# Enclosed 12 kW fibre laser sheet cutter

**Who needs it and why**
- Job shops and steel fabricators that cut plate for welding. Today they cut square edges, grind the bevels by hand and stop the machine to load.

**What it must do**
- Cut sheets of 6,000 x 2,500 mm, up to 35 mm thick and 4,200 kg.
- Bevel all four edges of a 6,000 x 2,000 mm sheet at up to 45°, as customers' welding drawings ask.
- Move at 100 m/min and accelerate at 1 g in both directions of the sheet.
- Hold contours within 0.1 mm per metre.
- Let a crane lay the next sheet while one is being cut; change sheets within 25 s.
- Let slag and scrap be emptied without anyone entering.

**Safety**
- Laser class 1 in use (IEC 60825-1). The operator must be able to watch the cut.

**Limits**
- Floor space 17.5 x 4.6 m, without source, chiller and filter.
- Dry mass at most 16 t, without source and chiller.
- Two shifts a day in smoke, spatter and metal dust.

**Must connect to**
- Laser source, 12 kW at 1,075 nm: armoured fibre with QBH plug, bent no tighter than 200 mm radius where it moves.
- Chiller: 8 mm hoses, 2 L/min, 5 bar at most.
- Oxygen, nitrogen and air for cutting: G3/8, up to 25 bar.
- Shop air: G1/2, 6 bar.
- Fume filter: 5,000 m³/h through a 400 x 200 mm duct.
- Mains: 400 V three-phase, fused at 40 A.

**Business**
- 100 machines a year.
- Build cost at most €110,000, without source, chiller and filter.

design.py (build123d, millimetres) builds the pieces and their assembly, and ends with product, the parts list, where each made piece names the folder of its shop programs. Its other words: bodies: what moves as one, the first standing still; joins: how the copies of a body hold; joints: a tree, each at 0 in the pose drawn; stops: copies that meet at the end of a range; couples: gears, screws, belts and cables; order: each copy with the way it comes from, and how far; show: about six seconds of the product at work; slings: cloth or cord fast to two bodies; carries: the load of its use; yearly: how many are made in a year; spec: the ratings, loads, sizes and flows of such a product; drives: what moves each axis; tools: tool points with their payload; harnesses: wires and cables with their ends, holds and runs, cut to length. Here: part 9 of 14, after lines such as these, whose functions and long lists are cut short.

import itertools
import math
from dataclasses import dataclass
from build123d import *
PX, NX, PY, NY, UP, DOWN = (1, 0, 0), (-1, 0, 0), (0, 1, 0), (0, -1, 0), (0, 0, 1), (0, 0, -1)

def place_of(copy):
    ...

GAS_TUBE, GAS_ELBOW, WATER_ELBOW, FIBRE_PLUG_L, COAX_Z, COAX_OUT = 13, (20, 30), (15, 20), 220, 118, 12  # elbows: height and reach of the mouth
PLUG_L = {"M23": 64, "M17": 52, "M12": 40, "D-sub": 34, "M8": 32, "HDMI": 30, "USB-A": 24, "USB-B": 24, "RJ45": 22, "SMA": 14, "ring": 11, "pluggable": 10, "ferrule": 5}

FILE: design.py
KEY_CABLE, REAR_KEY_CABLE, VALVE_CABLE, ANALOGUE_CABLE = ("18x0.34 cable grey", 9.5), ("10x0.34 cable grey", 7.4), ("12x0.25 cable grey", 7), ("8x0.25 screened cable grey", 6.8)
LOCK_LEAD, SHUTTER_LEAD, DOOR_CABLE = ("4x0.14 cable", 3.9), ("3x0.14 cable", 3.5), ("5x0.34 cable", 5.5)
AIR_HOSE, AIR_MAIN, DAMPER_HOSE, OIL_HOSE = ("PU hose 6x4 blue", 6), ("PU hose 10x7 blue", 10), ("PTFE hose 6x4 white", 6), ("PA12 hose 4x2.5 yellow", 4)
GAS_HOSE = (f"PTFE hose {GAS_TUBE}x10 black, braided, for oxygen, 100 bar", GAS_TUBE)  # of 25 bar, 22 reach a nozzle of 4 and 19 one of 5; the control allows for this loss
WATER_HOSE = ("PU hose 8x6 white", 8)  # 2 l/min lose 1.4 bar there and back


@dataclass(eq=False)
class Station:
    """An end or a hold: the free line begins at this point and runs this way."""
    name: str
    words: dict
    at: Vector
    way: Vector
    nets: list = None

    def ahead(self, distance):
        return self.at + self.way * distance


def xyz(point):
    return [round(part, 2) + 0 for part in point]


def spot(place, *point):
    return (place * Pos(*point)).position


def heading(place, way):
    return spot(place, *way) - place.position


def end(copy, label, by, at, out, nets="", row=PX, **words):
    """On a copy, in its piece's own coordinates; the nets stand in the order of the pins."""
    place = place_of(copy)
    at, out = spot(place, *at), heading(place, out)
    return Station(f"{copy} {label}", {"on": copy, "by": by, "at": xyz(at), "out": xyz(out), "row": xyz(heading(place, row)), **words}, at + out * PLUG_L.get(by.split()[0], 0), out, nets.split())


def plug(copy, label, by, *where, **words):
    return end(copy, label, by, *where, fitted_in_place=True, keyed="marked sleeve", **words)


def loose(name, by, at, way, nets="", **words):
    return Station(name, {"by": by, "at": xyz(at), "out" if by == "open" else "along": xyz(way), **words}, Vector(at), Vector(way), nets.split())


def hold(name, at, along, **words):
    return Station(name, {**words, "at": xyz(at), "along": xyz(along)}, Vector(at), Vector(along))


def tie(copy, at, along, **words):
    return hold("tie", at, along, tie=copy, **words)


def stuck(copy, at, along, **words):
    """A self-adhesive mount."""
    return hold("mount", at, along, by="tape", on=copy, **words)
